# Powered hip-assist exoskeleton for lifting work

**Who and why**
- Warehouse and assembly workers stoop, lift and walk all shift, and their lower backs tire first.
- They need a worn, battery-powered hip exoskeleton that pushes the thighs back as they rise and helps swing the legs in walking. The load stays in their hands.

**What it must do**
- Push each thigh with 117 N for the two seconds of a lift, and with a lasting 45 N, also when the thigh is level.
- Follow the hip at up to 300 degrees a second.
- Allow at least 115 degrees of hip bend forward and 20 back, 25 outward and 10 inward.
- Leave the legs free to move when power fails.
- Stop both hips with one button, even while the wearer's motion feeds energy back.

**Fit**
- Reference wearer: 1.78 m tall, 340 mm across the hips. The hip width adjusts over at least 70 mm.
- Stand out no more than 75 mm beside the hip, so that the arms swing past.
- Weigh 5.9 kg at most, with battery.

**Power and use**
- Run 5 hours at a mean draw of 16 W from a 36 V battery that is changed without tools.
- Used indoors, in dust and sweat. The pads on thighs and lower back come off for washing.

**Making and cost**
- 150 a year, as a premium product: weight and function come before price.
- We are a small builder of wearable machines. This volume pays for no moulds or press tools, and assembly is by hand.

The designer's answer:

## What the thigh push asks of the hip

I hold the thigh 342 mm below the hip axis. The peak push then needs 117 N x 0.342 m = 40 N m at each hip. The lasting 45 N needs 15.4 N m. I add an estimated 2.1 N m for the lever and cuff, which the drive must lift when it raises a level thigh. I rate the drive at 18 N m lasting and 40 N m peak. At 300 degrees a second the hip turns at 50 rpm.

The same torque acts on the trunk, so the harness needs a couple of forces to take it.

## Where a motor fits beside a hip

The obvious place for the motor is on the hip axis. Belt, belt wing and output arm already take 33 mm between the skin and the housing. Motor, gear, board and hip bearings in line would add about 50 mm, which breaks the 75 mm limit. So each motor lies behind the pelvis with its axis fore and aft, and only a 32 mm thick blade runs forward to the hip.

The drive must now turn a corner between two axes at right angles. A flat belt would have to twist and bend sideways in a short space. Bevel gears would need a stiff gearbox and shaft at the corner. Two ropes over idlers turn it with little mass, one pulling each way.

## Free legs set the gear ratio

A strain-wave gear of 50:1 would suit a small motor. But the wearer feels the rotor's inertia times the ratio squared, 2,500, and must drive the gear backward when power fails. I use 17.6:1, where that factor is 310, and fit no brake.

One planetary stage gives 8:1 (sun 12 teeth, ring 84). Its 57 mm ring gear sits inside the 62 mm bore of a flat outer-rotor motor, so gear and motor share the same depth. A 40 mm rope drum and an 88 mm hip pulley give the other 2.2:1.

- Torque: 1.15 N m x 17.6 x 0.9 = 18.2 N m lasting. The peak needs 2.53 N m of the motor's 2.8.
- Speed: 50 x 17.6 = 880 rpm. At 0.27 N m/A that is 25 V, below the 30 V of an empty battery.
- Teeth: 2.53 N m on the sun's 3.6 mm radius, shared by three planets, is 234 N each. On 8 mm of face at module 0.6 this bends the root at about 200 MPa. The flanks govern, with a contact pressure of about 1,000 MPa, so the gears are hardened 42CrMo4; their pitting life is still to be worked out.

## Keeping two ropes tight

At peak the pulls differ by 40 / 0.044 = 909 N. If both ropes start at 500 N, the taut one reaches 955 N and the other keeps 45 N. The 2 mm Dyneema breaks at 5.6 kN, a factor of 5.9. A steel rope of that size, at a common 25 diameters, would want 50 mm wheels; these idlers run at 36.

Fibre rope beds in. The second idler of each rope therefore stands on a pivoted arm that disc springs press outward. Torque leaves the sum of the two pulls unchanged, so the springs don't soften the drive. Eccentric idler posts take up the splicing tolerance.

## A frame that runs between the ropes

One milled frame round the corner would waste a large billet. I split it into rear frame, corner beam and hip housing, in 7075, joined by M4 screws and dowels. The beam passes between the upper and lower rope. These pieces are alike above and below their middle, so the left drive is the right one turned over, and one program makes both.

A pair of angular contact bearings carries the hip shaft. A pin in an arc slot stops the hip at 27 degrees back and 135 forward, after polyurethane buffers have touched.

Both drives slide on a 22 x 8 mm bar behind the pelvis. Each has six index holes 8 mm apart, which gives 80 mm in all. Bronze liners keep aluminium from rubbing on aluminium.

## Levers that follow the leg

The thigh also moves sideways, and a rigid lever would fight it. A passive hinge 70 mm below the hip axis gives 30 degrees out and 15 in, and the cuff swivels 15 degrees each way. The lever is milled 7075. At its 22 x 8 mm neck the peak push bends it with 117 N x 0.258 m = 30 N m, or 47 MPa. The push acts 98 mm inboard of the lever, and this 11.5 N m of twist loads the pocketed shank more, at an estimated 90 MPa of shear.

## Taking the torque into the trunk

A rigid spine would carry the reaction well, but it adds mass and stops the back from bending. I use a soft harness. From each hip housing a 5 mm sheet wing reaches round to the front of the belt, about 200 mm ahead of the side strap. Wing and strap take 40 N m as a couple of 200 N; in a stoop the thigh push raises the wing's share to an estimated 265 N. The price is that a lift presses on each shoulder with about 200 N, and the belt must be worn tight. Whether wearers can bear that all shift stays open; if a trial says no, the shoulder pads must become wider.

## Battery, stop and wires

Ten 18650 cells give 36 V and 100 Wh. The pack slides into the back unit on its plug, behind a thumb catch.

Cutting the battery alone doesn't stop a hip that the wearer is driving, because it feeds the supply itself. The stop button has two poles: one opens the protection board, the other an enable line that shuts down the gate supplies. A chopper on each drive burns energy that the battery can't take: 45 V squared over 15 ohms is 135 W, against 94 W of hip power at rated torque and full speed. At peak the hip gives 209 W; I estimate that 124 W of it gets back to the supply, which is to be tested.

Motor, servo board and encoders are bought or assembled to order. Two slack sleeves bring power and bus from the back unit to the drives. No wire crosses a hip axis.

## Made without moulds

The frames and rope wheels are milled or turned. The large covers are printed in ASA filament with 2 mm walls. Small, detailed plastic pieces are printed in PA12 powder, which needs no supports. Sheet parts are laser cut, then bent or rolled where they aren't flat. Cloth is cut flat, bonded to foam and bound at its edge, so a new size needs only a new pattern.

## Building it and changing a rope

Frame, gear unit, hip unit and idlers go together on the bench. The ropes are tensioned before the covers close. The drives slide on to the bar, then back unit, belt, legs and straps follow, and the battery comes last.

The ropes are changed yearly; a bending test over the idlers must show before release that they last so long. With outer cover and servo board off, four screws are reached through holes in the inner cover, and the gear unit lifts out with its drum.

## Check against the brief

- **Peak push, 117 N:** met by calculation with the leg upright, 40 N m of the 44 that the motor's 2.8 N m gives. On a level thigh the push is downward and the lever's weight helps: 117 x 0.342 - 2.1 = 37.9 N m. A tipped cuff adds nothing, because it swivels freely and the push acts through its pivot. Heating over repeated lifts is to be tested.
- **Lasting push, 45 N:** the torque is there by calculation, 45 x 0.342 = 15.4 N m of 18 upright, and less on a level thigh. That the motor can hold it in a closed cover without a fan isn't shown: its winding temperature must be worked out, then measured. Raising a level thigh with 45 N, which the brief doesn't ask, would fall 2 % short. With the cuff tipped 15 degrees, that load sits 19 mm further out: 45 x 0.361 + 2.1 = 18.3 N m against 18.
- **Speed, 300 degrees a second:** to be tested under load. Of an empty battery's 30 V, 25 V go to the motor's back voltage, which leaves 5 V for its windings.
- **Help in walking:** the two ropes can drive the hip both ways, but the control that times the swing isn't in the model yet and has to be tried on wearers.
- **Hip motion:** met, 130 forward, 25 back, 30 out, 15 in.
- **Free legs without power:** no brake and a low ratio; the drag is to be tested.
- **Stop:** missed. The circuit is there, to be tested with a driven hip. But the button sits on the battery, between the shoulder blades, where the wearer can hardly reach it. It must move to the front of a shoulder strap, high enough that a carried box can't press it. I still have to work out a flatter two-pole switch, as this one is 35 mm deep, its housing on the soft strap, and a four-wire cable to the back unit that withstands a pull. The battery plug has only two signal pins, which must then carry the protection board's switch line instead of the enable line.
- **Width adjustment:** met, 80 mm. The belt's fit at both ends is to be tried on wearers.
- **Stand-out at the hip:** met for the reference wearer, 68 mm over the cap's screw heads. A wearer whose width falls between two index holes sets one side or both a hole wider and centres the bar. That adds 4 mm a side at most: 68 + 4 = 72 mm.
- **Mass, 5.9 kg:** missed. I estimate 6.7 kg with the wires, of which the two drives are 4.0. Saving 0.8 kg means a fifth off the drives, and I know no sure way to do it: can the buyer accept 6.7 kg?
- **Run time:** met by calculation with new cells, 100 Wh / 16 W = 6.3 hours. At 80 % of their capacity it is 5.0 hours, so the pack must be replaced by then.
- **Battery change and washing:** met. The battery slides out by hand; lumbar and thigh pads are held by hook and loop and straps.
- **Dust and sweat:** not shown. The hip and idler bearings are sealed, but the covers lap only at tabs and are open round the bar and the hip shaft. The boards must get a protective coating, and the whole is then to be tested.
- **Cost:** not costed.

The model that follows still has the button on the battery. That holds up its release, as does the buyer's answer on mass.

design.py (build123d, millimetres) builds the pieces and their assembly, and ends with product, the parts list, where each made piece names the folder of its shop programs. Its other words: bodies: what moves as one, the first standing still; joins: how the copies of a body hold; joints: a tree, each at 0 in the pose drawn; stops: copies that meet at the end of a range; couples: gears, screws, belts and cables; springs: their two ends; cables: drawn only; order: each copy with the way it comes from, and how far; show: about six seconds of the product at work; stands: false if it is held, hung or bolted down; slings: cloth or cord fast to two bodies; limbs: a latch, tab or flap that bends as part of its piece; yearly: how many are made in a year; spec: the ratings, loads, sizes and flows of such a product; drives: what moves each axis; tools: tool points with their payload; harnesses: wires and cables with their ends, holds and runs, cut to length; tolerances: datums, sizes and fits that matter, by piece. Part 1 of 5:

FILE: design.py
"""Powered hip exoskeleton: two rope drives on a width bar, thigh levers with cuffs, a back unit with its battery, and the harness."""
from functools import cache
from math import acos, asin, atan2, cos, degrees, dist, pi, radians, sin, tan

from build123d import *


def polar(r, angle, about=(0, 0)):
    return (about[0] + r * cos(radians(angle)), about[1] + r * sin(radians(angle)))


def circle_of(count, d, first=0):
    return [polar(d / 2, first + 360 * k / count) for k in range(count)]


def both_sides(half):
    """A right half outline and its mirror image about the y axis."""
    return [*half, *((-p[0], *p[1:]) for p in half[::-1] if p[0])]


def over_and_under(half):
    """An upper half outline and its mirror image about the x axis."""
    return [*half, *((p[0], -p[1], *p[2:]) for p in half[::-1] if p[1])]


def oblong(x0, x1, y0, y1, r=0):
    return [(x0, y0, r), (x1, y0, r), (x1, y1, r), (x0, y1, r)]


# Pose. The trunk frame has its origin midway between the hip axes: x to the wearer's right, y forward, z up the spine.
LEFT, RIGHT = SIDES = (-1, 1)
HIP_FORWARD, HIP_HEIGHT, STOOP = 41, 460.7, 13
FLEXION = {LEFT: 21, RIGHT: 38}
ABDUCTION = {LEFT: 10, RIGHT: 17}
SWIVEL = {LEFT: -12, RIGHT: -12}
FLEXION_RANGE, ABDUCTION_RANGE, SWIVEL_RANGE, WIDTH_RANGE = (-25, 130), (-15, 30), 15, (-16, 24)

# Drive housing, as on the right. In plan each face runs across the back, aslant, and along the hip.
WALL = 2
END_X, INNER_X, OUTER_X, INNER_Y = 27, 204, 236, -140
REAR_ANGLE, SLANT_ANGLE, INNER_ANGLE = 10, 50, 42
OUTER_KNEE, INNER_KNEE_X, OUTER_R, INNER_R = (170, -193), 128, 70, 50
TOP_Z, KEEL_Z, TIP_Y, END_R = 51, -65, -1, 27
COVER_CHAMFER, TUB_EDGE_R, SEAM = 7, 4, 10
KEEL_STEP = (-9, 13)  # along the first bend, from its middle
GROOVE_FROM, GROOVE_STEP, GROOVE_TO = 14, (129, 151), 209  # along the outer face
GROOVE_Z, GROOVE_H, GROOVE_DEPTH = (-34, -21), 19, 2.5
LID_SCREW_X, LID_SCREW_Z = 62, (40, -54)
POCKET_AT, POCKET_SIZE = (190, 7), (12, 10)
SADDLE, SADDLE_Z, SADDLE_DEPTH = (60, 78), 34, 0.6  # a shallow field over the top edge
DRIVE_LIGHT_AT, DRIVE_LIGHT = (239, 37), (13, 3)
CAP_R, CAP_TAIL, CAP_TAIL_W, CAP_T, CAP_SCREW_R = 24, 53, 13, 1.5, 18.5

# Thigh lever: origin on the abduction pin, x outward, z up.
HINGE_X, HINGE_DROP, LEVER_LENGTH = 195, 70, 272
LEVER_W, LEVER_T, LEVER_POCKET, LEVER_WEB, LEVER_TOE = 30, 8, 9, 2.5, 17
FAIRING_ROWS = [(-92, 14, 4, 13, 4), (-150, 15, 4, 15, 5), (-200, 25, 4, 29, 11), (-222, 29, 4, 31, 13), (-282, 29, 4, 31, 13), (-304, 19, 4, 17, 8)]  # z, half width, foot, crown, bevel

# Back unit: origin on the shield's rim, x to the right, y up the spine, z away from the back.
BACK_Y, BACK_Z = -160, 360
SHIELD_H, FLANK_X, FLANK_SLOPE, EAR_Y, EAR_SLOPE, TRAY_H, TRAY_LEAN = 42, 64, 38, 47, 20, 7, 4.5
ON_EAR, ON_FLANK = "ear", "flank"  # heights that follow from these two slopes
SHIELD_ROWS = [  # from the top down: rim (x, y), top of the skirt, shoulder and edge of the crown (x, y, z), and how far the blend across that row reaches
    ((51, 134), (50, 134, 3), (49, 134, 5), (45, 134, 6), 0),
    ((57, 133), (56, 133, 6), (54, 132, ON_EAR), (45, 132, ON_EAR), 4),
    ((72, 120), (72, 120, 9), (69, 118, ON_EAR), (48, 118, ON_EAR), 6),
    ((89, 112), (88, 111, 11), (84, 108, ON_EAR), (50, 108, ON_EAR), 6),
    ((97, 98), (96, 98, 12), (88, 95, ON_EAR), (52, 95, ON_EAR), 8),
    ((77, 61), (77, 63, 11), (67, 65, 29), (55, 65, ON_EAR), 12),
    ((88, 50), (87, 50, 11), (78, 51, ON_FLANK), (FLANK_X, EAR_Y, SHIELD_H), 7),
    ((102, 37), (101, 37, 8), (98, 35, ON_FLANK), (FLANK_X, 35, SHIELD_H), 6),
    ((102, 8), (101, 8, 8), (98, 7, ON_FLANK), (FLANK_X, 2, SHIELD_H), 8),
    ((72, -50), (73, -50, 9), (67, -50, 25), (51, -50, SHIELD_H), 12),
    ((58, -60), (66, -60, 12), (62, -60, 27), (48, -60, SHIELD_H), 12),
    ((33, -103), (44, -104, 22), (43, -104, 34), (37, -108, SHIELD_H), 8),
    ((33, -135), (43, -135, 33), (43, -135, 43), (40, -136, 46), 3),
    ((30, -139), (40, -139, 34), (40, -139, 41), (38, -139, 43), 0)]
SHIELD_BLENDS = (5, 6, 7)  # along skirt, shoulder and crown
NECK_NOTCH, FORK_NOTCH = both_sides([(41, 137), (37, 124, 3)]), both_sides([(23, -110, 3), (31, -143)])
FORK_UNDERSIDE = [(-100, 0), (-112, 19, 4), (-114, 29, 6), (-137, 36, 3), (-140, 40)]  # y, z
EAR_SCREWS = [(49, 77), (78, 100), (50, 123)]
BATTERY_W, BATTERY_Y, BATTERY_Z, BATTERY_BEVEL = 72, (-65, 117), (13, 55), 5
BUTTON_Y, BUTTON_D, BUTTON_RING_D = 79, 19, 22
BRIDGE_Y, BRIDGE_TOP, BRIDGE_SCREWS = (-21, 38), 67, [(52, 6), (52, 37)]
PANEL, PANEL_FIELD = [(4, 8), (4, 36), (11, 41), (41, 30), (37, 9), (11, 2)], [(7, 13), (7, 29), (20, 25), (19, 16)]  # on the flank
FLANK_LIGHT_AT, FLANK_LIGHT, FLANK_LIGHT_L = (33, 20), (4, 16), 13
CROWN_LINES = [[(28, -66), (29, -85), (23, -95), (19, -95), (12, -89), (4, -86.5), (0, -86.5)], [(36, -66), (36, -76), (37.5, -85), (37, -95), (30, -104), (16, -104.5), (0, -104.5)],
               [(60, -7.5), (56, -3.5)], [(52, -50), (47, -46)], [(56, 63), (61.5, 53), (55, 46)]]
RIB_PITCH, RIBS, THUMB_REST, CROWN_HOLE, FORK_DIMPLE = 3, [-84] * 3 + [-86, -87, -88] + [-92] * 2 + [-87], (9.5, -76), (49, 66), (34, -135)  # RIBS: where each ends, from the middle out
SKIRT_SEAM, SKIRT_RING = [(-8, 7), (-46, 7), (-50, 12), (-56, 12), (-60, 4)], (-11, 12)  # y, z
GAUGE_LIGHTS = [(x, -92) for x in (-15, -5, 5, 15)]
MODE_LIGHTS = [(x, -101) for x in (-10, 0, 10)]
KEYS, KEY_D, KEY_H, KEY_BLOCK_Z, KEY_BLOCK_END = [(x, -127) for x in (-15, 0, 15)], 10, 3.5, (23, 36), -132
KEY_TONGUE, KEY_TONGUE_T, KEY_SLIT = 10, 1, 0.6  # from a key's middle to its tongue's root, its thickness, and the slit beside it
AERIAL_Z, AERIAL_L, AERIAL_WALL = 5.4, 46, 3
EAR_PLATE_T, EAR_RIM, EAR_RAIL, EAR_BAR_W, EAR_SLOT = 10, 6, 11, 8, 3.6
BARREL_D, BARREL_L, BARREL_AT, BARREL_TILT = 13, 26, (49, 103, 27), 10
PAD_BOLTS, PAD_BOLT_L, BARREL_THREAD, BARREL_DRILLED = both_sides([BARREL_AT[:2]]), 40, 9.8, 11.1
TRAY_SCREWS = both_sides([(62, 100), (77, -14), (38, -78)])
TRAY_FLOOR, TRAY_LAND = 1.6, 0.8
MAIN_BOARD, MAIN_BOARD_Z = both_sides([(46, 62), (46, 42), (84, 32), (84, 12), (72, -3), (46, -3), (46, -42)]), 7.6
MAIN_BOARD_HOLES, RADIO_AT = both_sides([(41.5, 56), (41.5, -36), (63, 28)]), (0, 49)
KEY_BOARD, KEY_BOARD_Z, KEY_BOARD_HOLES, LIGHT_PIPE_L = oblong(-18.7, 18.7, -130.3, -79, 1), 27, both_sides([(13.5, -84)]), 12
CONTACT_X, CONTACT_Z, CONTACT_BODY, CONTACT_HALF, SIGNAL_X, PLUG_L = 18, 18, (-5.1, 9.3), 2.6, 7.2, 14  # XT30 (2+2)
CATCH_X, CATCH_ROOT, CATCH_H, CATCH_BEND = (13, 27), 88, 3, 6.5
CABLE_X, CABLE_TIE_Y = 57, -30
BOARD_T = 1.6
CELL_D, CELL_L, CELL_FIRST, CELL_PITCH, CELL_Z = 19, 65, -44, 11.3, (41.7, 25.9)  # ten 18650 cells in their sleeves, in two rows
CELLS = [(CELL_FIRST + CELL_PITCH * k, CELL_Z[k % 2]) for k in range(10)]
BMS_W, BMS_H, BMS_Y, SWITCH_DEPTH, SWITCH_LUG = 60, 32, (94, 102), 28, 7  # the protection board stands across the case, beyond the switch
BATTERY_SCREWS = both_sides([(27, 107)]) + [(-14, -59.4)]

# Motor and planetary stage: origin where their axis meets the housing's body side, z to the rear. All
MOTOR_X = 88
GRIP, PIN_GRIP = 0.015, 0.03  # so much under size: the seats of ball bearings (N7), and those of dowel pins
JOURNAL = 0.01  # so much over size: the shafts in ball bearings (k5, m5)
MODULE, SUN_TEETH, PLANET_TEETH, RING_TEETH, SUN_SHIFT, BACKLASH = 0.6, 12, 36, 84, 0.3, 0.05
GEAR_RATIO = 1 + RING_TEETH / SUN_TEETH
PLANET_CIRCLE = MODULE * (SUN_TEETH + PLANET_TEETH)
GEAR_Z, GEAR_W, PLANET_W, PLANET_BORE, RING_D = 26, 9, 8, 9.99, 57  # the planet's bore is 10 N6, for a drawn cup
BOND, THRUST_T, GEAR_COVER_T = 0.04, 0.3, 1  # play of a bonded seat
SUN_D, SUN_FLATS = 6, 5.2
RING_KEY, RING_KEY_HOLE, RING_KEY_R, RING_KEY_ANGLES = (2, 4), 2.1, 26.9, (0, 180)
FRAME_Z, FRAME_TOP, FRAME_FLOOR, DRUM_FLOOR, FRAME_HALF, TAIL_TOP, PILOT_D = 2, 20, 5, 7.8, (43, 46), 12, 56
GEAR_SCREWS, GEAR_SCREW_SEAT, POSTS, PLANET_PINS = circle_of(4, 69), 5.4, circle_of(3, 32, 90), circle_of(3, PLANET_CIRCLE, 30)
STATOR_BORE, STATOR_D, STATOR_Z, STACK, ROTOR_D, YOKE_BORE, BELL_Z = 62, 81, 29, 10, 88, 85, 42.5
STANDOFFS, STANDOFF_L = over_and_under(both_sides([(39, 30)])), 30
SERVO_BOARD = over_and_under([(43, 34, 3), (-43, 34, 3), (-43, 25, 3), (-31, 25, 1)])

# Rope stage
# Two ropes of 2 mm 12-strand Dyneema DM20, which break at 5.6 kN. The buried tails of a rope's two splices meet, so it is 2.8 thick from eye to eye.
# They are bedded at 2 kN before they are fitted, and disc springs hold them at 500 N; the taut one pulls 705 N rated and 955 N at peak, when the other keeps 45 N.
LINE_D, ROPE_D, EYE_SLOT = 2, 2.8, 3.2
DRUM_D, PULLEY_D, SHEAVE_D = 40, 88, 36  # pitch diameters
ROPE_RATIO = PULLEY_D / DRUM_D
DRUM_FLANGES, ROPE_X, ROPE_TILT = (8.7, 17.2), 223.5, 9  # each rope and its sheaves lie in one plane, tilted about x, that touches drum and pulley
DRUM_MID = sum(DRUM_FLANGES) / 2
SHEAVES = [(171, SHEAVE_D / 2), (ROPE_X - SHEAVE_D / 2, 50.5)]  # in that plane
GUARD_ANGLES, POST_ANGLES, ECCENTRICITY = (-68, -23), (-8, -83), 2.5  # as drawn, the posts of a rope can take up 5.7 more, or let out 1.9
SHEAVE_SEAT, POST_COLLAR, POST_FLATS, GUARD_T, GUARD_W, GUARD_H, GUARD_R = 5, 4, 13, 1, 10, 8, 20.4
TENSION_PIVOT, SPRING_AT, TENSION_BRIDGE = (32, 9), 62, (17, 24)  # along the corner beam's slant, and in from its outer face
TENSION_PIN, TENSION_SLIP, TENSION_RANGE = (5, 36), 5.03, (-4, 3)
DISCS, DISC, DISC_FITTED = 7, (28, 14.2, 0.8), 1.05  # DIN 2093 C 28 in series, each 1.8 high when free: 800 N as fitted
THIMBLE = (4.1, 7, 3)  # an eye is spliced round one at each end of a rope; it lies in a slot, and a screw goes through it
EYE_R = THIMBLE[1] / 2 + LINE_D + 0.5
DRUM_PIN, PULLEY_PINS, FRAME_WINDOWS = (15.5, 0), [(39.5, -6.5), (39.5, 6.5)], circle_of(6, 39, 30)
DRUM_LANES = (DRUM_FLANGES[1] - EYE_SLOT / 2, DRUM_FLANGES[0] + EYE_SLOT / 2)
DRUM_LAND, SLOT_RUN_OUT = (DRUM_FLANGES[0] + EYE_SLOT, DRUM_FLANGES[1] - EYE_SLOT), 20  # the land between the eyes' slots, and the radius that these end in
RAMP_FROM, RAMP_LEAD, RAMP_DRAFT = 90, 2 * ROPE_D, 6  # a ramp on each flange starts so many degrees after the eye, and rises by its lead in a turn
RAMP_TURN = 360 * EYE_SLOT / RAMP_LEAD

# Corner beam and hip. Hip pieces have z outward from the inner bearing's face.
BEAM_HALF, BEAM_W, BEAM_KNEE, BRAKE_AT = 14, 14, (178, -162), 54
TAIL_SCREWS, TAIL_DOWELS = over_and_under([(53, 9), (73, 9)]), over_and_under([(63, 9)])
ARM_SCREWS, ARM_DOWELS = over_and_under([(-54, 9), (-74, 9)]), over_and_under([(-64, 9)])
HIP_X, HIP_BOSS_D, HIP_ARM_TOP, HIP_BEARING, HIP_SPACER, HIP_SHIM = 207, 50, 10, (30, 42, 7), 2, 1
HUB_L = 2 * HIP_BEARING[2] + HIP_SPACER
HIP_SEAT = 42.01  # 42 H6: the outboard bearing is pressed on the pulley's shaft, and slides in with it
MID_FLEXION, STOP_TRAVEL, STOP_R, STOP_D, STOP_SLOT, STOP_BOSS_D = 54, 81, 28, 6, 6.6, 10
BUFFER_TRAVEL, BUFFER_R, BUFFER_D, BUFFER_BORE = 79.5, 32, 12, 6
BUFFER_ANGLE = BUFFER_TRAVEL + degrees(acos((STOP_R ** 2 + BUFFER_R ** 2 - ((STOP_BOSS_D + BUFFER_D) / 2) ** 2) / (2 * STOP_R * BUFFER_R)))
BUFFERS = over_and_under([polar(BUFFER_R, 180 - BUFFER_ANGLE)])
FLANGE_CIRCLE, FLANGE_PILOT, FLANGE_SLIP = 21, 12, 3.03
FLANGE_DOWELS = over_and_under([polar(FLANGE_CIRCLE / 2, 72)])  # tight in the pulley, a slip fit in the arm
ENCODER_X, ENCODER_BOARD, ENCODER_T, ENCODER_HOLES = 229.5, oblong(-82, 8, -9.5, 9.5, 3), 1, [(-59, 0), (-66, 0)]
ENCODER_DOWELS, ENCODER_DOWEL_HOLE = [(-53.5, 0), (-71.5, 0)], 2.05
TUB_POSTS, TUB_POST_TOP, TUB_HIP_SCREW = over_and_under([(-52, 44)]), 222, (-48.5, 0)
GROMMET_AT, GROMMET_HOLE, SERVICE_PLUG_AT = (37, 0), 12, (-156, 2)

BAR_W, BAR_T, BAR_L, BAR_Y, BAR_PLAY, KEEPER_T, GUIDE_H = 22, 8, 290, -175, 0.1, 3, 16
LINER_T, LINER_R, LINER_LIP, LINER_LIP_L, LINER_TAB, BAR_CHAMFER = 0.3, 0.6, 5, 28, 3.5, 0.35
INDEX_PITCH, INDEX_Y, BAR_STOP_Y, INDEX_LIFT = 8, 4, -6, 4.5
INDEX_OFFSETS = range(WIDTH_RANGE[0], WIDTH_RANGE[1] + 1, INDEX_PITCH)
KEEPER_SCREWS, GUIDE_SCREWS = both_sides([(0, -14.6), (19, -14.6), (38, -14.6), (24, 14.6)]), both_sides([(38, 19.5), (38, 28.5)])
GUIDE_FRONT, GUIDE_EAR = 32.5, 9.5

# Abduction hinge and cuff swivel
HINGE_PIN, FORK_HALF, TONGUE_HALF, TONGUE_R, FORK_FLOOR, FORK_END_R, ARM_Z = 8, 20, 11, 8, 10, 6, (-11.5, -4.5)
FORK_R, FORK_CORNER, FORK_GAP = ARM_Z[1] - HINGE_X + HIP_X, 3.2, TONGUE_HALF + 1.1
SWIVEL_D, SWIVEL_STOP_D, SWIVEL_STOP_R, HUB_T, HUB_THREAD = 14, 4, 16, 5, 10.5
HUB_D, SWIVEL_WASHER_T, SWIVEL_PLAY, SWIVEL_CAP_T = 39, 1, 0.2, 3
HUB_SCREWS = circle_of(4, 28, 45)
FAIRING_SCREWS = [(0, -180), (0, -238)]

# Harness. A pad is cloth laminated on mesh-faced spacer foam, with a tape bound round its edge. Its pattern lists corners (x, y, radius) as it is cut flat.
WEBBING, WEBBING_T, CUFF_WEBBING = 25, 1.5, 38
CLOTH_T, FOAM_T, SHOULDER_FOAM_T, BELT_CLOTH_T = 1.5, 6, 8, 2
BINDING_T, BINDING_LAP, BINDING_BULGE = 0.5, 6, 0.4  # it bulges by this share of the pad's thickness
ON_BINDING = BINDING_T + WEBBING_T / 2  # from a pad's face to the middle of webbing that is sewn across its edge
HOOK_T, HOOK_PATCH = 2, (25, 20)  # lumbar and cuff pads peel off for washing
BELT_T, BELT_Y, BELT_Z, BELT_HEM = BELT_CLOTH_T + FOAM_T + 2 * BINDING_T, -117, -26, -35  # BELT_Z: the middle of its front
ANCHOR_ALONG, ANCHOR_W, ANCHOR_T, ANCHOR_Z, ANCHOR_SCREWS = 37, 30, 3, 68, over_and_under([(0, 7)])
CLAMP_T, SPACER_D, EYELET_L = 2, 7, 2  # screws that go through cloth bear on spacers or eyelets
SLEEVE_W, SLEEVE_T = 24, 9
SLEEVE_WAY = [(57, -148.4, 304), (57, -148.2, 282), (57, -151, 255), (57, -160, 210), (58, -165, 160), (50, -159, 122), (38, -144, 90), (35, -130, 64), (35, -125.8, 44)]
# A strap's way in the trunk frame: x, y, z, width, and where the next stretch faces (bearing from +x, elevation).
SHOULDER_Y = BACK_Y + TRAY_H + EYELET_L
SHOULDER_WAY = [(85, SHOULDER_Y, 400, 62, -90, 0), (88, SHOULDER_Y, 481, 62, -66, 38, 42), (95, -103, 513, 62, -33, 65), (103, -22, 526, 62, 70, 59), (108, 68, 478, 60, 90, 14),
                (130, 90, 390, 56, 65, -11), (169, 52, 310, 46, 10, -11), (171, -24, 250, 32)]
SHOULDER_PATTERN = [(0, -20), (74, -20, 6), (75, -52, 8), (101, -35, 30), (111, -8, 60), (112, 22, 80), (119, 70, 80), (130, 104, 120), (145, 160, 150), (173, 228, 200), (217, 310, 200), (280, 371, 150),
                    (360, 414, 200), (448, 446, 9), (439, 474, 9), (346, 452, 200), (248, 412, 200), (172, 347, 250), (111, 260, 250), (58, 160, 200), (42, 118, 20), (0, 118)]
LIFTER_FACING = (-39, 33)
LIFTER_LAP, TAB_LAP = [(-26, 3), (54, 4)], [(96, 0), (62, 0)]  # where lifter and tab are sewn on the top and the end of the shoulder strap
SIDE_WAY = [(152.6, -112, 57, 25, -48, 0), (167.5, -98.6, 112, 25, -10, 13), (162, -68, 172, 25, -2, -10), (173, -34, 230, 25, 12, -7)]
HANGER_WAY, HANGER_FOOT = [(146.6, -117.4, -46, 25, -48, 0), (146.6, -117.4, -74, 25, -36, -28)], [(21, 22), (38, 15)]  # its foot lies on the seat strap's tab
SEAT_WAY = [(0, -136, -103, 52, -90, 0), (62, -136, -103, 52, -66, 0, 120), (130, -105, -111, 40, -36, 0), (152, -75, -147, 25)]
SEAT_PATTERN = [(0, -26), (60, -26, 200), (154, -38, 8), (171, -22, 8), (140, 14, 40), (100, 23, 100), (0, 23)]
MESH_D, MESH_PITCH, MESH_ROWS, MESH_HALF = 3.5, 6, (-17, -12, -7, -2), 20
MESH = [(MESH_PITCH * (k + row % 2 / 2), y) for row, y in enumerate(MESH_ROWS) for k in range(-MESH_HALF, MESH_HALF + 1 - row % 2)]
TETHER_WAY = {LEFT: [(-174, -45, -183, 25, -144, 0), (-185, -30, -201, 25, -183, -19), (-168, 31, -236, 25, -150, 5)],
              RIGHT: [(174, -45, -183, 25, -36, 0), (185, -30, -201, 25, -2, -42), (176, 30, -208, 25, -17, -6)]}
TETHER_FOOT, TETHER_TAIL = [(-18, 44), (6, 28)], {LEFT: 40, RIGHT: 16}  # its foot lies inside the cuff pad
BELT_PLAN, BELT_R = [(60, 116), (111, 116), (175, 54), (175, -79), (133, BELT_Y)], 48
BELT_PATTERN = [(0, -31), (150, -31, 200), (290, -51, 200), (452, -51, 12), (452, -1, 12), (305, -1, 200), (155, 37, 200), (0, 37)]
CHEST_AT, CHEST_L = 48, 112
STRAP_R, PAD_R, SEAT_R = 10, 60, 30
TAIL_L, TAIL_LAP, TAIL_SWING, TAIL_SPLAY, SIDE_TAIL, TAB_L = 142, 50, 30, 5, 137, 42
FOLD, FOLD_R = 6.2, 2.3  # webbing that turns back round a bar
WAIST_WEBBING, WAIST_GAP, WAIST_LAP, WAIST_TAIL, WAIST_FLARE = 50, 60, 25, 62, 24
TETHER_L = 280  # woven elastic; let out to 260 at its buckle, it is stretched 80 % at 130 degrees of flexion
LOCKS_AT = ((0, 28), (2, 34))  # on which stretch of the side strap, and how far along it
SLEEVE_EYES, EYELET_D = (50, -55), 7  # its flat ends are screwed to back plate and lumbar plate
WING_SCREWS, WING_BOSS_D, WING_SPACER_L, WING_H, WING_T, WING_SINK_D = [(-36.5, 0), (-68, 0)], 16, 21, 24, 5, 11.2
WING_TIP, WING_LOOP_AT, WING_CORNER = 64, 41, 6  # along the belt's front diagonal
LUMBAR_PLATE, LUMBAR_T, LUMBAR_PAD_T = both_sides([(42, -70), (62, 0), (54, 35)]), 3, 10

SHELL_X, SHELL_T, SHELL_H = -(LEVER_T / 2 + SWIVEL_WASHER_T + HUB_T), 4, 44
CUFF_OUT, CUFF_FRONT, CUFF_R = SHELL_X - SHELL_T - HOOK_T, 74, 60
STRAP_X = CUFF_OUT + ON_BINDING  # the cuff's ways run in the middle of the webbing that lies on its pad
CUFF_PLAN = [(STRAP_X, 0), (STRAP_X, CUFF_FRONT + ON_BINDING), (-173, CUFF_FRONT + ON_BINDING), (-187, -10)]  # round the front of the thigh
CUFF_PATTERN = [(284, -32, 18), (284, 32, 18), (190, 42, 200), (56, 48, 40), (9, 86, 10), (-20, 86, 9), (-20, 41, 6), (-94, 38, 100), (-209, -51, 30), (-205, -103, 24), (-102, -82, 200), (-4, -85, 36), (56, -48, 60), (190, -42, 200)]
CUFF_WAY = {LEFT: [(STRAP_X, -34, 66, 38, -34, 4, 20), (-47, -82, 52, 38, -67, 5, 100), (-163, -140, -43, 38, -143, -42, 20)],
            RIGHT: [(STRAP_X, -30, 66, 38, 38, 0, 15), (70, -139, 66, 38, -77, 28, 20), (23, -175, 20, 38, -140, 9, 25), (-2, -159, -41, 38, -144, 33, 30), (-35, -157, -83, 38)]}
FLAP_WAY = {LEFT: CUFF_WAY[LEFT], RIGHT: [(STRAP_X, -54, 0, 0, 99, -6, 14), (54, -44, -9, 0, 60, -5, 90), (136, -93, -16, 0)]}  # the part of the pad behind the thigh
STRAP_FOOT, BILLET_AT, BILLET_DROOP, BILLET_L, BILLET_TAIL, CUFF_BUCKLE_GAP = (10, 66), 62, 24, 50, 75, 40

PITCH = {2.5: 0.45, 3: 0.5, 4: 0.7, 5: 0.8}
BAR_TOP = -FRAME_HALF[1] - KEEPER_T - LINER_T
BRACKET_W, BRACKET_T, BRACKET_H, BRACKET_SCREWS, BELT_SCREWS = 16, 13, 90, both_sides([(4, 0)]), [(0, z) for z in (-46, -17, -5, 24)]
UPPER_EYES, LOWER_EYES = (both_sides([(end[0], at)]) for end, at in zip((SLEEVE_WAY[0], SLEEVE_WAY[-1]), SLEEVE_EYES))
BELT_SPACER_D, SINK_D = 9, 9  # the countersink of ISO 10642 M4
BAR_Z = BAR_TOP - BAR_T + BAR_PLAY / 2
ROPE_PLANE = {way: Pos(0, INNER_Y - DRUM_MID, way * DRUM_D / 2) * Rot(way * ROPE_TILT, 0, 0) for way in SIDES}  # lower and upper
POST_SEAT = Plane(ROPE_PLANE[1]).offset(-SHEAVE_SEAT)
POST_SCREWS = [polar(ECCENTRICITY, angle, centre) for angle, centre in zip(POST_ANGLES, SHEAVES)]
SLANT = Pos(*BEAM_KNEE) * Rot(0, 0, SLANT_ANGLE)
SPRING_AXIS, TENSION_GAP = SLANT * Pos(SPRING_AT, 0) * Rot(-90, 0, 0), BEAM_HALF + 0.1
SWIVEL_STOP_HOLE = round(4 * SWIVEL_STOP_R * sin(radians(SWIVEL_RANGE) / 2) + SWIVEL_STOP_D, 1)


# ---------------------------------------------------------------- sketching aids

def turning(points):
    return 1 if sum(a[0] * b[1] - b[0] * a[1] for a, b in zip(points, [*points[1:], points[0]])) > 0 else -1


def drawn_in(points, by):
    """The polygon with each side moved inward, by one size or by one for each side."""
    count, way, lines, out = len(points), turning(points), [], []
    for k, a in enumerate(points):
        b = points[(k + 1) % count]
        length = dist(a[:2], b[:2])
        nx, ny = way * (a[1] - b[1]) / length, way * (b[0] - a[0]) / length
        lines.append((nx, ny, nx * a[0] + ny * a[1] + (by[k] if isinstance(by, list) else by)))
    for k, p in enumerate(points):
        (a, b, c), (d, e, f) = lines[k - 1], lines[k]
        out.append(((c * e - b * f) / (a * e - b * d), (a * f - c * d) / (a * e - b * d), *p[2:]))
    return out


def outline(points, radius=0):
    """A face through corners (x, y) or (x, y, corner radius)."""
    points, corners, edges = points[::turning(points)], [], []
    for k, p in enumerate(points):
        here, r = Vector(*p[:2]), p[2] if len(p) > 2 else radius
        back, on = ((Vector(*q[:2]) - here).normalized() for q in (points[k - 1], points[(k + 1) % len(points)]))
        half = radians(back.get_angle(on)) / 2
        corners.append((here + back * r / tan(half), here + (back + on).normalized() * (r / sin(half) - r), here + on * r / tan(half)) if r > 0 and half < 1.56 else (here,))
    for corner, following in zip(corners, [*corners[1:], corners[0]]):
        if len(corner) > 1:
            edges.append(Edge.make_three_point_arc(*corner))
        if (following[0] - corner[-1]).length > 1e-6:
            edges.append(Edge.make_line(corner[-1], following[0]))
    return Face(Wire(edges))


def pad(points, start, end, plane=Plane.XY, radius=0, mode=Mode.ADD):
    """Feature: an outline extruded between two heights above a plane."""
    return extrude(plane.offset(start) * outline(points, radius), amount=end - start, dir=plane.z_dir, mode=mode)


def pocket(points, start, end, plane=Plane.XY, radius=0):
    return pad(points, start, end, plane, radius, Mode.SUBTRACT)


def bosses(centres, d, start, end, plane=Plane.XY, mode=Mode.ADD):
    """Feature: round bosses between two heights above a plane."""
    discs = [plane.offset(start).location * Pos(*c[:2]) * Face(Wire.make_circle(d / 2)) for c in centres]
    return extrude(discs, amount=end - start, dir=plane.z_dir, mode=mode)


def holes(centres, d, start, end, plane=Plane.XY):
    return bosses(centres, d, start, end, plane, Mode.SUBTRACT)


def turned(profile, place=Location(), mode=Mode.ADD):
    """Feature: a half section of (diameter, z) or (diameter, z, radius) revolved about z."""
    section = place * (Plane.XZ * outline([(p[0] / 2, *p[1:]) for p in profile]))
    return revolve(section, Axis.Z.located(place), mode=mode)


def reamed(centres, d, start, end):
    """Feature: blind H7 holes, with the drill 1 deeper than the reamer."""
    holes(centres, d, start, end)
    holes(centres, round(d - 0.2, 1), start, end + (1 if end > start else -1))


def spoke(angle, r, z):
    """A place on a radius, with z pointing outward."""
    return Rot(0, 0, angle) * Pos(r, 0, z) * Rot(0, 90, 0)


def drilled(place, d, length=12):
    """Feature: a drilled hole whose full diameter ends at a place."""
    turned([(0, -0.3 * d), (d, 0), (d, length), (0, length)], place, Mode.SUBTRACT)


def tapped(centres, size, z, depth, plane=Plane.XY, way=-1):
    """Feature: blind threads, drawn at the major diameter, with the tap drill three pitches deeper."""
    holes(centres, size, z, z + way * depth, plane)
    holes(centres, size - PITCH[size], z, z + way * (depth + 3 * PITCH[size]), plane)


def gear_face(teeth, shift, tip, root, thinner):
    """Involute teeth of 20 degrees with one tooth on +x; tip and root in modules from the reference circle."""
    r, alpha = MODULE * teeth / 2, radians(20)
    base, outer, inner = r * cos(alpha), r + MODULE * (shift + tip), r + MODULE * (shift - root)
    involute = lambda a: tan(a) - a
    half = lambda at: degrees((MODULE * (pi / 2 + 2 * shift * tan(alpha)) - thinner) / (2 * r) + involute(alpha) - involute(acos(min(base / at, 1))))
    low = max(base, inner)
    radii, edges = [low + (outer - low) * (k / 4) ** 1.5 for k in range(5)], []
    for k in range(teeth):
        mid, following = 360 * k / teeth, 360 * (k + 1) / teeth
        for way in (-1, 1):
            edges.append(Edge.make_spline([Vector(polar(at, mid + way * half(at))) for at in radii]))
            if inner < low:
                edges.append(Edge.make_line(polar(inner, mid + way * half(low)), polar(low, mid + way * half(low))))
        edges.append(Edge.make_three_point_arc(polar(outer, mid - half(outer)), polar(outer, mid), polar(outer, mid + half(outer))))
        edges.append(Edge.make_three_point_arc(polar(inner, mid + half(low)), polar(inner, (mid + following) / 2), polar(inner, following - half(low))))
    return Face(Wire(edges))


def ruled(sections):
    """A solid ruled edge by edge through faces that have the same corners."""
    rings = [section.edges() for section in sections]
    walls = [Face.make_surface_from_curves(a, b) for low, high in zip(rings, rings[1:]) for a, b in zip(low, high)]
    return Solid(Shell([sections[0], *walls, sections[-1]]))


def blend_shares(lines, reaches):
    """For like lines of points: the shares of its two sides that each corner's blend takes."""
    lengths = [sum((line[k + 1] - line[k]).length for line in lines) / len(lines) for k in range(len(reaches) + 1)]
    return [(min(reach / a, 0.45), min(reach / b, 0.45)) for reach, a, b in zip(reaches, lengths, lengths[1:])]


def blend_spans(line, shares):
    """A line of points with its corners rounded: the control points of straight and curved spans in turn."""
    spans = [[line[0]]]
    for a, corner, b, (back, on) in zip(line, line[1:], line[2:], shares):
        spans[-1].append(corner + (a - corner) * back)
        spans += [[spans[-1][-1], corner, corner + (b - corner) * on], [corner + (b - corner) * on]]
    return [*spans[:-1], [*spans[-1], line[-1]]]


def sculpted(net, row_reaches, column_reaches):
    """A solid under a smooth skin, which follows a net of points and blends its creases. The net's four borders are flat, and it stands on its first column."""
    columns, skin = list(zip(*net)), []
    across, down = blend_shares(net, column_reaches), blend_shares(columns, row_reaches)
    for strip in zip(*(blend_spans(row, across) for row in net)):
        for points in zip(*(blend_spans(line, down) for line in zip(*strip))):
            patch = Face.make_bezier_surface(points)
            is_flat = all(abs((p - points[0][0]).dot(patch.normal_at())) < 1e-7 for row in points for p in row)
            skin.append(Face(Wire([curve(side) for side in (points[0], points[-1], *list(zip(*points))[::len(points[0]) - 1])])) if is_flat else patch)
    head, foot = (Vector(row[-1].X, row[0].Y, row[0].Z) for row in (net[0], net[-1]))
    for line, shares, back in ((net[0], across, [head]), (net[-1], across, [foot]), (columns[0], down, [foot, head]), (columns[-1], down, [foot, head])):
        skin.append(Face(Wire([*map(curve, blend_spans(line, shares)), *Wire.make_polygon([line[-1], *back, line[0]], close=False).edges()])))
    return Solid(Shell(skin))


def curve(points):
    is_straight = (points[1] - points[0]).cross(points[-1] - points[0]).length < 1e-7
    return Edge.make_line(points[0], points[-1]) if is_straight else Edge.make_bezier(*points)


def sunk_net(net, depth):
    """The net moved so far under its skin."""
    def heading(line, k):
        ways = [(b - a).normalized() for a, b in zip(line, line[1:])][max(k - 1, 0):k + 1]
        return (ways[0] + ways[-1]) / 2
    headings = [[(heading(row, j), heading([r[j] for r in net], i)) for j in range(len(row))] for i, row in enumerate(net)]
    return [[p - u.cross(v).normalized() * (depth / u.length ** 0.5) for p, (u, v) in zip(*pair)] for pair in zip(net, headings)]


def mirrored(piece):
    with BuildPart() as other:
        add(piece.mirror(Plane.YZ))
    return other.part


CENTRE = [(0, 0)]


# ---------------------------------------------------------------- drive covers

REAR_START = (END_X, OUTER_KNEE[1] - (OUTER_KNEE[0] - END_X) * tan(radians(REAR_ANGLE)))
SIDE_KNEE = (OUTER_X, OUTER_KNEE[1] + (OUTER_X - OUTER_KNEE[0]) * tan(radians(SLANT_ANGLE)))
INNER_SIDE_KNEE = (INNER_X, INNER_Y + (INNER_X - INNER_KNEE_X) * tan(radians(INNER_ANGLE)))
CAP_SCREWS = [*circle_of(4, 2 * CAP_SCREW_R, 45), (6 - CAP_TAIL, 0)]


def upright(point, heading):
    """An upright plane through a point of the plan, x along the heading, facing away from the wearer."""
    return Plane((*point, 0), x_dir=(*polar(1, heading), 0), z_dir=(*polar(1, heading - 90), 0))


def on_outer_face(along, z=0):
    """The plane that touches the outer face so far from the housing's inner end."""
    first, second = (OUTER_R * tan(radians(a) / 2) for a in (SLANT_ANGLE - REAR_ANGLE, 90 - SLANT_ANGLE))
    point, heading = REAR_START, REAR_ANGLE
    for straight, bend in ((dist(REAR_START, OUTER_KNEE) - first, SLANT_ANGLE - REAR_ANGLE), (dist(OUTER_KNEE, SIDE_KNEE) - first - second, 90 - SLANT_ANGLE), (along, 0)):
        step = min(along, straight)
        turn = min(degrees((along - step) / OUTER_R), bend)
        point = polar(2 * OUTER_R * sin(radians(turn) / 2), heading + turn / 2, polar(step, heading, point))
        heading, along = heading + turn, along - step - radians(turn) * OUTER_R
    return Plane(upright(point, heading).location * Pos(0, z))


def under_outer_face(depth):
    """In plan, all that lies deeper than this under the outer face."""
    start = polar(-60, REAR_ANGLE, REAR_START)
    return drawn_in([start, (*OUTER_KNEE, OUTER_R - depth), (*SIDE_KNEE, OUTER_R - depth), (OUTER_X, 120), (start[0], 120)], depth)


@cache
def housing_body(inset):
    """The housing's skin, or the room inside a wall of that thickness."""
    plan = [REAR_START, (*OUTER_KNEE, OUTER_R - inset), (*SIDE_KNEE, OUTER_R - inset), (OUTER_X, 70), (INNER_X, 70),
            (*INNER_SIDE_KNEE, INNER_R + inset), (INNER_KNEE_X, INNER_Y, INNER_R + inset), (END_X, INNER_Y)]
    top = TOP_Z - inset
    step = [(-60, KEEL_Z), (KEEL_STEP[0], KEEL_Z, 24 - inset), (KEEL_STEP[1], -TOP_Z, 16 + inset), (260, -TOP_Z), (260, -90), (-60, -90)]
    with BuildPart() as body:
        pad(drawn_in(plan, inset), KEEL_Z + inset, top)
        fillet(body.edges().filter_by(Axis.Y).group_by(Axis.X)[0], END_R - inset)
        pocket(drawn_in(step, -inset), -300, 60, upright(OUTER_KNEE, REAR_ANGLE))
        with BuildSketch(Plane.YZ.offset(INNER_X - 5)):
            with Locations((TIP_Y, 0)):
                Rectangle(100, 140, align=(Align.MIN, Align.CENTER))
                Circle(top, mode=Mode.SUBTRACT)
        extrude(amount=50, mode=Mode.SUBTRACT)
        for x, blend in ((OUTER_X - inset, lambda e: chamfer(e, COVER_CHAMFER - 0.6 * inset)), (INNER_X + inset, lambda e: fillet(e, TUB_EDGE_R - inset))):
            blend(body.edges().sort_by_distance((x, -25, top))[0])
    return body.part


@cache
def groove_body(grown):
    """The stepped groove along the outer face; grown by a wall, it is the bulge behind it."""
    def section(along, depth):
        t = min(max((along - GROOVE_STEP[0]) / (GROOVE_STEP[1] - GROOVE_STEP[0]), 0), 1)
        face = on_outer_face(along, GROOVE_Z[0] + (GROOVE_Z[1] - GROOVE_Z[0]) * t * t * (3 - 2 * t))
        mouth = GROOVE_H / 2 + 1.7 * grown
        corners = [(mouth + 1.4, 1), (mouth - 1.4 * depth, -depth), (1.4 * depth - mouth, -depth), (-mouth - 1.4, 1)]
        return Wire.make_polygon([face.from_local_coords((0, *c)) for c in corners])
    start, end, depth = GROOVE_FROM - grown, GROOVE_TO + grown, GROOVE_DEPTH + grown
    stations = [section(start + 4 + (end - start - 8) * k / 40, depth) for k in range(41)]
    return Solid.make_loft(stations).fuse(Solid.make_loft([section(start, -0.5), stations[0]], True), Solid.make_loft([stations[-1], section(end, -0.5)], True))


@cache
def housing_shell():
    return housing_body(0) - housing_body(WALL)


def cap_sketch(play=0):
    with BuildSketch() as keyhole:
        Circle(CAP_R + play)
        add(outline(drawn_in(over_and_under([(0, CAP_TAIL_W, 0), (-CAP_TAIL, CAP_TAIL_W / 2, 3 + play)]), -play)))
        fillet(keyhole.vertices().filter_by_position(Axis.X, -CAP_R - play, -5), 8 - play)
    return keyhole.sketch


POCKET_FACE, LIGHT_FACE = on_outer_face(*POCKET_AT), on_outer_face(*DRIVE_LIGHT_AT)
BEAM_DEPTH, SLANT_FACE = -POCKET_FACE.to_local_coords(Vector(BEAM_KNEE)).Z, upright(BEAM_KNEE, SLANT_ANGLE)
ANCHOR_FACE = upright(polar(ANCHOR_ALONG, INNER_ANGLE, (INNER_KNEE_X, INNER_Y)), INNER_ANGLE + 180).offset(0.5)
LUG_Y, LID_SEAT_Y = (192, 201), (203, 197)  # behind the hip axis
GUIDE_REAR, LAMP_DEPTH = 18, 7
LID_HEEL, TUB_HEEL = 216.8, 207.3  # each cover's rearmost corner is broken flat, so far behind the hip axis
TUB_SCREWS = [(MOTOR_X + x, z) for x, z in STANDOFFS if x < 0]


@cache
def make_outer_cover_right():
    skin, shell, groove, bulge, recess, backing = housing_body(WALL / 2), housing_shell(), groove_body(0), groove_body(WALL), cap_sketch(0.3), cap_sketch(2.3)
    upper, lower = ((LID_SCREW_X, z) for z in LID_SCREW_Z)
    with BuildPart() as inside:
        add(bulge)
        extrude(Plane.YZ.offset(OUTER_X - 3) * backing, amount=3)
        bosses(CAP_SCREWS, 5.4, OUTER_X - 7, OUTER_X, Plane.YZ)
        bosses(TUB_POSTS, 7, TUB_POST_TOP, OUTER_X, Plane.YZ)
        bosses([upper], 10, LUG_Y[1], 220, Plane.XZ)
        bosses([lower], 10, GUIDE_REAR - BAR_Y, 220, Plane.XZ)
        pad(oblong(-8, 8, -7, 7, 2), -6, 0, POCKET_FACE)
        bosses(CENTRE, 10, -BEAM_DEPTH, 0, POCKET_FACE)
        pad(oblong(-8.5, 8.5, -3.6, 3.6, 2), 1 - LAMP_DEPTH, 0, LIGHT_FACE)
        add(skin, mode=Mode.INTERSECT)
    with BuildPart() as cover:
        add(shell)
        pocket(under_outer_face(SEAM), -90, 90)
        add(inside.part)
        add(groove, mode=Mode.SUBTRACT)
        split(bisect_by=Plane.XZ.offset(LID_HEEL), keep=Keep.BOTTOM)
        air = [(SADDLE_Z, 1), (SADDLE_Z + 1, 0), (TOP_Z - COVER_CHAMFER, 0), (TOP_Z, -COVER_CHAMFER), (TOP_Z, -SEAM), (TOP_Z + 1, -SEAM), (TOP_Z + 1, 1)]
        pocket(drawn_in(air, -SADDLE_DEPTH), *SADDLE, Plane(on_outer_face(0).location * Plane.YZ.location))
        extrude(Plane.YZ.offset(OUTER_X - 1) * recess, amount=2, mode=Mode.SUBTRACT)
        holes(CENTRE, 24, OUTER_X - 5, OUTER_X, Plane.YZ)  # window to the hip encoder
        holes(CAP_SCREWS, 1.7, OUTER_X - 8, OUTER_X, Plane.YZ)
        holes(TUB_POSTS, 2.3, TUB_POST_TOP, TUB_POST_TOP + 9, Plane.YZ)
        for centre, seat in zip((upper, lower), LID_SEAT_Y):
            holes([centre], 4, 185, 225, Plane.XZ)  # wide, so that the frame twists under load without straining the cover
            holes([centre], 6.4, seat, 225, Plane.XZ)
        w, h = (size / 2 for size in POCKET_SIZE)
        pocket(oblong(-w, w, -h, h, 1), -4, 2, POCKET_FACE)
        holes(CENTRE, 3.4, -BEAM_DEPTH, 0, POCKET_FACE)
        holes(CENTRE, 6.4, 2 - BEAM_DEPTH, 0, POCKET_FACE)
        w, h = (size / 2 + 0.1 for size in DRIVE_LIGHT)
        pocket(oblong(-w, w, -h, h), -3, 2, LIGHT_FACE)
        holes(CENTRE, 3.1, -LAMP_DEPTH, -2, LIGHT_FACE)
    return cover.part


def make_outer_cover_left():
    return mirrored(make_outer_cover_right())

@cache
def make_inner_cover_right():
    skin, shell = housing_body(WALL / 2), housing_shell()
    with BuildPart() as inside:
        bosses(TUB_POSTS, 9.4, INNER_X, TUB_POST_TOP, Plane.YZ)
        for y, z in TUB_POSTS:
            pad(oblong(y - 3, y + 3, z, z * 1.2), INNER_X, TUB_POST_TOP, Plane.YZ)
        pad(oblong(LID_SCREW_X - 4.5, LID_SCREW_X + 4.5, LID_SCREW_Z[0] - 4.5, TOP_Z + 5, 3), *LUG_Y, Plane.XZ)
        for along, wall in ((70, TOP_Z), (105, TOP_Z), (190, TOP_Z), (330, TOP_Z), (48, KEEL_Z), (190, -TOP_Z), (330, -TOP_Z)):  # tabs that lap the seam
            way = 1 if wall > 0 else -1
            face = on_outer_face(along, wall - way * WALL)
            pad(oblong(-10, 10, -1.6 * way, way), -SEAM - 4, -SEAM - 0.5, face)
            pad(oblong(-10, 10, -1.6 * way, -0.3 * way), -SEAM - 1, 1.6 - SEAM, face)
        add(skin, mode=Mode.INTERSECT)
    with BuildPart() as cover:
        add(shell)
        pad(under_outer_face(SEAM + 0.3), -90, 90, mode=Mode.INTERSECT)
        add(inside.part)
        split(bisect_by=Plane.XZ.offset(TUB_HEEL), keep=Keep.BOTTOM)
        holes([SERVICE_PLUG_AT], 12, END_X - 1, END_X + 4, Plane.YZ)
        # openings on the body side and underneath
        holes(TUB_POSTS, 3.2, INNER_X, TUB_POST_TOP, Plane.YZ)
        holes(TUB_POSTS, 6.2, INNER_X - 1, TUB_POST_TOP - 2, Plane.YZ)
        holes([(LID_SCREW_X, LID_SCREW_Z[0])], 4, *LUG_Y, Plane.XZ)
        holes(CENTRE, 35, INNER_X - 1, INNER_X + 4, Plane.YZ)
        holes([TUB_HIP_SCREW], 3.6, INNER_X - 1, INNER_X + 4, Plane.YZ)
        holes(TUB_SCREWS, 3.6, -INNER_Y - 1, 4 - INNER_Y, Plane.XZ)
        holes(WING_SCREWS, WING_BOSS_D + 1, INNER_X - 12, INNER_X + 4, Plane.YZ)
        holes([GROMMET_AT], GROMMET_HOLE, -INNER_Y - 1, 4 - INNER_Y, Plane.XZ)
        holes([(MOTOR_X + x, z) for x, z in GEAR_SCREWS], 6.5, -INNER_Y - 6, 4 - INNER_Y, Plane.XZ)  # to the gear unit's screws; the frame shuts them from behind
        pocket(oblong(-5.6, 5.6, -BEAM_HALF - 0.6, BEAM_HALF + 0.6), -5, 1, ANCHOR_FACE)
        pocket(oblong(BAR_Y - BAR_W / 2 - 0.7, BAR_Y + BAR_W / 2 + 0.7, BAR_TOP - BAR_T - 0.7, BAR_TOP + 0.7, 1), END_X - 1, END_X + END_R, Plane.YZ)
        pocket(oblong(MOTOR_X - 8, MOTOR_X + 8, BAR_Y + BAR_STOP_Y - 4, BAR_Y + INDEX_Y + 8, 6), KEEL_Z - 1, KEEL_Z + 3)
    return cover.part


def make_inner_cover_left():
    return mirrored(make_inner_cover_right())


def make_hip_cap():
    keyhole = cap_sketch()
    with BuildPart() as cap:
        extrude(keyhole, amount=CAP_T)
        turned([(12, CAP_T), (19, CAP_T), (17.5, CAP_T + 1), (13.5, CAP_T + 1)])
        holes(CAP_SCREWS, 2.5, 0, CAP_T)
    return cap.part


def make_drive_light_guide():
    with BuildPart() as guide:
        with BuildSketch():
            Rectangle(*DRIVE_LIGHT)
        extrude(amount=3)
    return guide.part


# ---------------------------------------------------------------- drive frame

def make_rear_frame():
    """Carries the gear housing and the drum's front bearing. Turned over, it serves the other side."""
    x, y = FRAME_HALF
    with BuildPart() as frame:
        pad(over_and_under([(78, BEAM_HALF, 2), (x, BEAM_HALF, 6.5), (x, y, 1), (-x, y, 1)]), FRAME_Z, TAIL_TOP)
        pad(oblong(-x, x, -y, y, 1), TAIL_TOP, FRAME_TOP)
        for way in SIDES:
            pocket([(px, way * py, r) for px, py, r in both_sides([(33, y + 5, 0), (33, 30.5, 3.5), (5, 30.5, 3.5), (5, 39.5, 4)])], FRAME_FLOOR, FRAME_TOP)
            pocket(oblong(-x - 1, 0, way * 6, way * 25.5), DRUM_FLOOR, FRAME_TOP)
            pocket(oblong(0, 80, way * BEAM_HALF, way * 25.5), DRUM_FLOOR, FRAME_TOP)  # rope way
        holes(CENTRE, PILOT_D, DRUM_FLOOR - DRUM_PLAY, FRAME_TOP)
        holes(CENTRE, DRUM_SEAT, DRUM_BEARING_Z - DRUM_PLAY, DRUM_FLOOR)
        holes(CENTRE, 18, FRAME_Z, DRUM_BEARING_Z)
        holes(FRAME_WINDOWS + over_and_under([(-33.5, 16)]), 14, FRAME_Z, DRUM_FLOOR)
        holes(over_and_under(both_sides([(13, 37.5), (25.5, 37.5)])) + [(57, 0), (69, 0)], 9.5, FRAME_Z, TAIL_TOP)
        holes(GEAR_SCREWS, 3.4, FRAME_Z, FRAME_TOP)
        holes(GEAR_SCREWS, 6.5, FRAME_Z, GEAR_SCREW_SEAT)
        tapped(STANDOFFS, 3, FRAME_TOP, 7)
        tapped([p for p in STANDOFFS if p[0] < 0], 3, FRAME_Z, 7, way=1)
        holes([p for p in STANDOFFS if p[0] < 0], 2.5, FRAME_Z, FRAME_TOP)
        holes(TAIL_SCREWS, 4, FRAME_Z, TAIL_TOP)
        holes(TAIL_DOWELS, 4 - PIN_GRIP, FRAME_Z, TAIL_TOP)
        for way in SIDES:
            tapped([(px, INNER_Y - BAR_Y - py) for px, py in GUIDE_SCREWS], 4, way * y, 9, Plane.XZ, -way)
    return frame.part


def post_seats(screw):
    """Feature: the tilted seat and the thread of a sheave's post, above and below."""
    split(bisect_by=POST_SEAT, keep=Keep.BOTTOM)
    tapped([screw], 5, 0, 9, POST_SEAT)
    split(bisect_by=Plane.XY, keep=Keep.TOP)
    mirror(about=Plane.XY)


def make_corner_beam():
    """Joins the rear frame to the hip housing between the two ropes, and carries the first sheaves, the tension arm and the strap anchor. It is also the brake resistor's heat sink."""
    foot, lap, stub = INNER_Y - TAIL_TOP, HIP_X + HIP_ARM_TOP, lambda x, z: tuple(ANCHOR_FACE.from_local_coords((x, 0, z)))[:2]
    slope, (x0, y0), shelf = tan(radians(SLANT_ANGLE)), polar(BEAM_W, SLANT_ANGLE + 90, BEAM_KNEE), -126
    knee = (ENCODER_X, BEAM_KNEE[1] + (ENCODER_X - BEAM_KNEE[0]) * slope)
    with BuildPart() as beam:
        pad([(136, BEAM_KNEE[1], 1), (*BEAM_KNEE, 12), (*knee, 12), (ENCODER_X, -50.5, 1), (lap, -48, 1), (lap, y0 + (lap - x0) * slope, 5.5), (x0 + (shelf - y0) / slope, shelf, 8),
             (*stub(-5, -19.5), 5.5), (*stub(-5, 0), 0.5), (*stub(5, 0), 0.5), (*stub(5, -17), 5.5), (*stub(8.5, -23), 8.5), (171, -144.5, 5.2), (171, foot, 5.2), (136, foot, 1)], -BEAM_HALF, BEAM_HALF)
        bosses([tuple(POST_SEAT.from_local_coords(POST_SCREWS[0]))], 16, 0, 2 * BEAM_HALF)
        post_seats(POST_SCREWS[0])
        holes([(8, 7.5), (44, BEAM_W / 2), (72, BEAM_W / 2)], 8.5, -BEAM_HALF, BEAM_HALF, Plane(SLANT))
        holes([TENSION_PIVOT], TENSION_PIN[0] - PIN_GRIP, -BEAM_HALF, BEAM_HALF, Plane(SLANT))
        holes(CENTRE, 4, 0, BEAM_W, Plane(SPRING_AXIS))
        holes([(BRAKE_AT, 0)], 3, -BEAM_W, 0, SLANT_FACE)
        holes([(MOTOR_X + x, z) for x, z in TAIL_SCREWS], 4.5, -foot, -BEAM_KNEE[1], Plane.XZ)
        holes([(MOTOR_X + x, z) for x, z in TAIL_DOWELS], 4 - PIN_GRIP, -foot, -BEAM_KNEE[1], Plane.XZ)
        holes(ARM_SCREWS, 4, lap, ENCODER_X, Plane.YZ)
        holes(ARM_DOWELS, 4 - PIN_GRIP, lap, ENCODER_X, Plane.YZ)
        tapped(ENCODER_HOLES, 2.5, ENCODER_X, 6, Plane.YZ)
        holes(ENCODER_DOWELS, 2 - GRIP, lap, ENCODER_X, Plane.YZ)
        tapped(ANCHOR_SCREWS, 4, 0, 9.5, ANCHOR_FACE)
        tapped([(0, 0), (0, -2 * POCKET_AT[1])], 3, -BEAM_DEPTH, 7, POCKET_FACE)  # one for each side's cover
    return beam.part


def make_hip_housing():
    """A bearing goes in from each side, against the shoulder between them. Back to back, their load lines are 26 apart: 1.3 kN on each at peak, of 4 kN.
    Nothing lies between the inner rings. The shaft's end is measured over the first ring under 100 N, and a shim 0.01 thicker goes under the output arm: that sets the preload."""
    with BuildPart() as housing:
        with BuildSketch(Plane.XY.offset(-1)) as plan:
            Circle(HIP_BOSS_D / 2)
            add(outline(oblong(-80, 0, -BEAM_HALF, BEAM_HALF, 2)))
            fillet(plan.vertices().filter_by_position(Axis.X, -24, -10), 5.5)
        extrude(amount=HIP_ARM_TOP + 1)
        with BuildSketch(Plane.XY.offset(HIP_ARM_TOP)) as boss:
            Circle(HIP_BOSS_D / 2)
            with Locations((-STOP_R, 0)):
                Circle(STOP_BOSS_D / 2)
            fillet(boss.vertices().filter_by_position(Axis.X, -STOP_R, 0), 5.5)
        extrude(amount=HUB_L - HIP_ARM_TOP)
        holes(CENTRE, 39, -1, HUB_L)
        holes(CENTRE, HIP_BEARING[1] - GRIP, -1, HIP_BEARING[2])
        holes(CENTRE, HIP_SEAT, HUB_L - HIP_BEARING[2], HUB_L)
        holes([(-STOP_R, 0)], STOP_D - PIN_GRIP, -1, HUB_L)
        holes(ARM_SCREWS, 4.5, -1, HIP_ARM_TOP)
        holes(ARM_SCREWS, 7.5, -1, 4)
        holes(ARM_DOWELS, 4 - PIN_GRIP, -1, HIP_ARM_TOP)
        holes([TUB_HIP_SCREW], 3, -1, HIP_ARM_TOP)
        holes(WING_SCREWS, 5, -1, HIP_ARM_TOP)
    return housing.part


WING_X = HIP_X - 1 - WING_SPACER_L - WING_T
WING_GAP = WING_X - BELT_PLAN[2][0] - BELT_T / 2
WING_R, WING_BEND = BELT_R + BELT_T / 2 + WING_GAP, degrees(atan2(BELT_PLAN[2][0] - BELT_PLAN[1][0], BELT_PLAN[1][1] - BELT_PLAN[2][1]))
BELT_DIAGONAL = upright(BELT_PLAN[2], 90 + WING_BEND).offset(BELT_T / 2)
BELT_SETBACK = BELT_R * tan(radians(WING_BEND) / 2)
WING_KNEE, WING_WINDOWS = BELT_PLAN[2][1] - BELT_SETBACK, [(-52, 0)]  # a key reaches the hip cover's screw through it


def wing_side(end, corner=0):
    """The wing's outline, seen from the side or laid flat: cranked down to the belt's front."""
    (near, _), (far, _) = WING_SCREWS
    top, foot = BELT_Z + WING_H / 2, BELT_Z - WING_H / 2
    return [(end, top, corner), (WING_KNEE - 6, top, 10), (near + 8, 16, 20), (far - 9, 9, 7), (far - 9, -9, 7), (near, -15, 20), (WING_KNEE - 18, foot, 20), (end, foot, corner)]


@cache
def make_belt_wing_right():
    """Follows the belt round to the front of the pelvis, 200 ahead of the side strap: the two take a hip's torque as a couple. In a stoop the cuff's push adds to it: 120 N rated and 265 N at peak."""
    def face(r):
        corner = (WING_X - WING_R + r, WING_KNEE + r * tan(radians(WING_BEND) / 2))
        return [(corner[0], WING_KNEE - 1), (*corner, r), polar(corner[1] - BELT_PLAN[2][1] + WING_TIP, 90 + WING_BEND, corner)]
    with BuildPart() as wing:
        pad(face(WING_R) + face(WING_R + WING_T)[::-1], BELT_Z - WING_H / 2, BELT_Z + WING_H / 2)
        fillet(wing.edges().filter_by(Axis(BELT_DIAGONAL.location)).sort_by(Axis.Y)[-2:], WING_CORNER)
        pad(wing_side(WING_KNEE - 1), WING_X, WING_X + WING_T, Plane.YZ)
        holes(WING_WINDOWS, 10, WING_X, WING_X + WING_T, Plane.YZ)
        with Locations(*(Plane.YZ.offset(WING_X).location * Pos(*p) * Rot(180, 0, 0) for p in WING_SCREWS)):
            CounterSinkHole(5.3 / 2, WING_SINK_D / 2, WING_T + 1, counter_sink_angle=90)
    return wing.part


def make_belt_wing_left():
    return mirrored(make_belt_wing_right())


def make_strap_anchor():
    """Heavy webbing, bolted to the corner beam; the buckle tab is sewn to its top and the seat hanger to its foot."""
    with BuildPart() as anchor:
        pad(oblong(-ANCHOR_W / 2, ANCHOR_W / 2, -ANCHOR_Z, ANCHOR_Z, 3), 0, ANCHOR_T)
        holes(ANCHOR_SCREWS, SPACER_D, 0, ANCHOR_T)
    return anchor.part


def make_anchor_plate():
    with BuildPart() as plate:
        pad(oblong(-ANCHOR_W / 2 + 2, ANCHOR_W / 2 - 2, -BEAM_HALF, BEAM_HALF, 5), 0, CLAMP_T)
        holes(ANCHOR_SCREWS, 4.5, 0, CLAMP_T)
    return plate.part


# ---------------------------------------------------------------- motor and planetary stage
# Half sections list (diameter, z).

GEAR_HOUSING = [(50.8, 18), (55.2, 18), (PILOT_D - 0.04, 18.4), (PILOT_D - 0.04, FRAME_TOP), (76, FRAME_TOP), (76, 25), (75, 25.5), (64, 25.5), (64, STATOR_Z), (STATOR_BORE - 0.04, STATOR_Z),
                (STATOR_BORE - 0.04, 38.5), (61, 39), (58, 39), (RING_D, 38.5), (RING_D, GEAR_Z), (53, GEAR_Z), (53, GEAR_Z - 0.5), (47, GEAR_Z - 0.5), (47, 24), (50 - GRIP, 24), (50 - GRIP, 18.4)]
DRUM_FACE, DRUM_RIM, PLANET_PIN_Z = 8.1, 43.6, 20.5
DRUM_BEARING_Z, DRUM_SEAT = DRUM_FLOOR - 5, 21.01  # 21 H7: the 6801 comes out with the gear unit when a rope is changed
DRUM_PLAY = 0.2  # end play under the 6801, so that the gear housing's screws don't clamp the drum's bearings
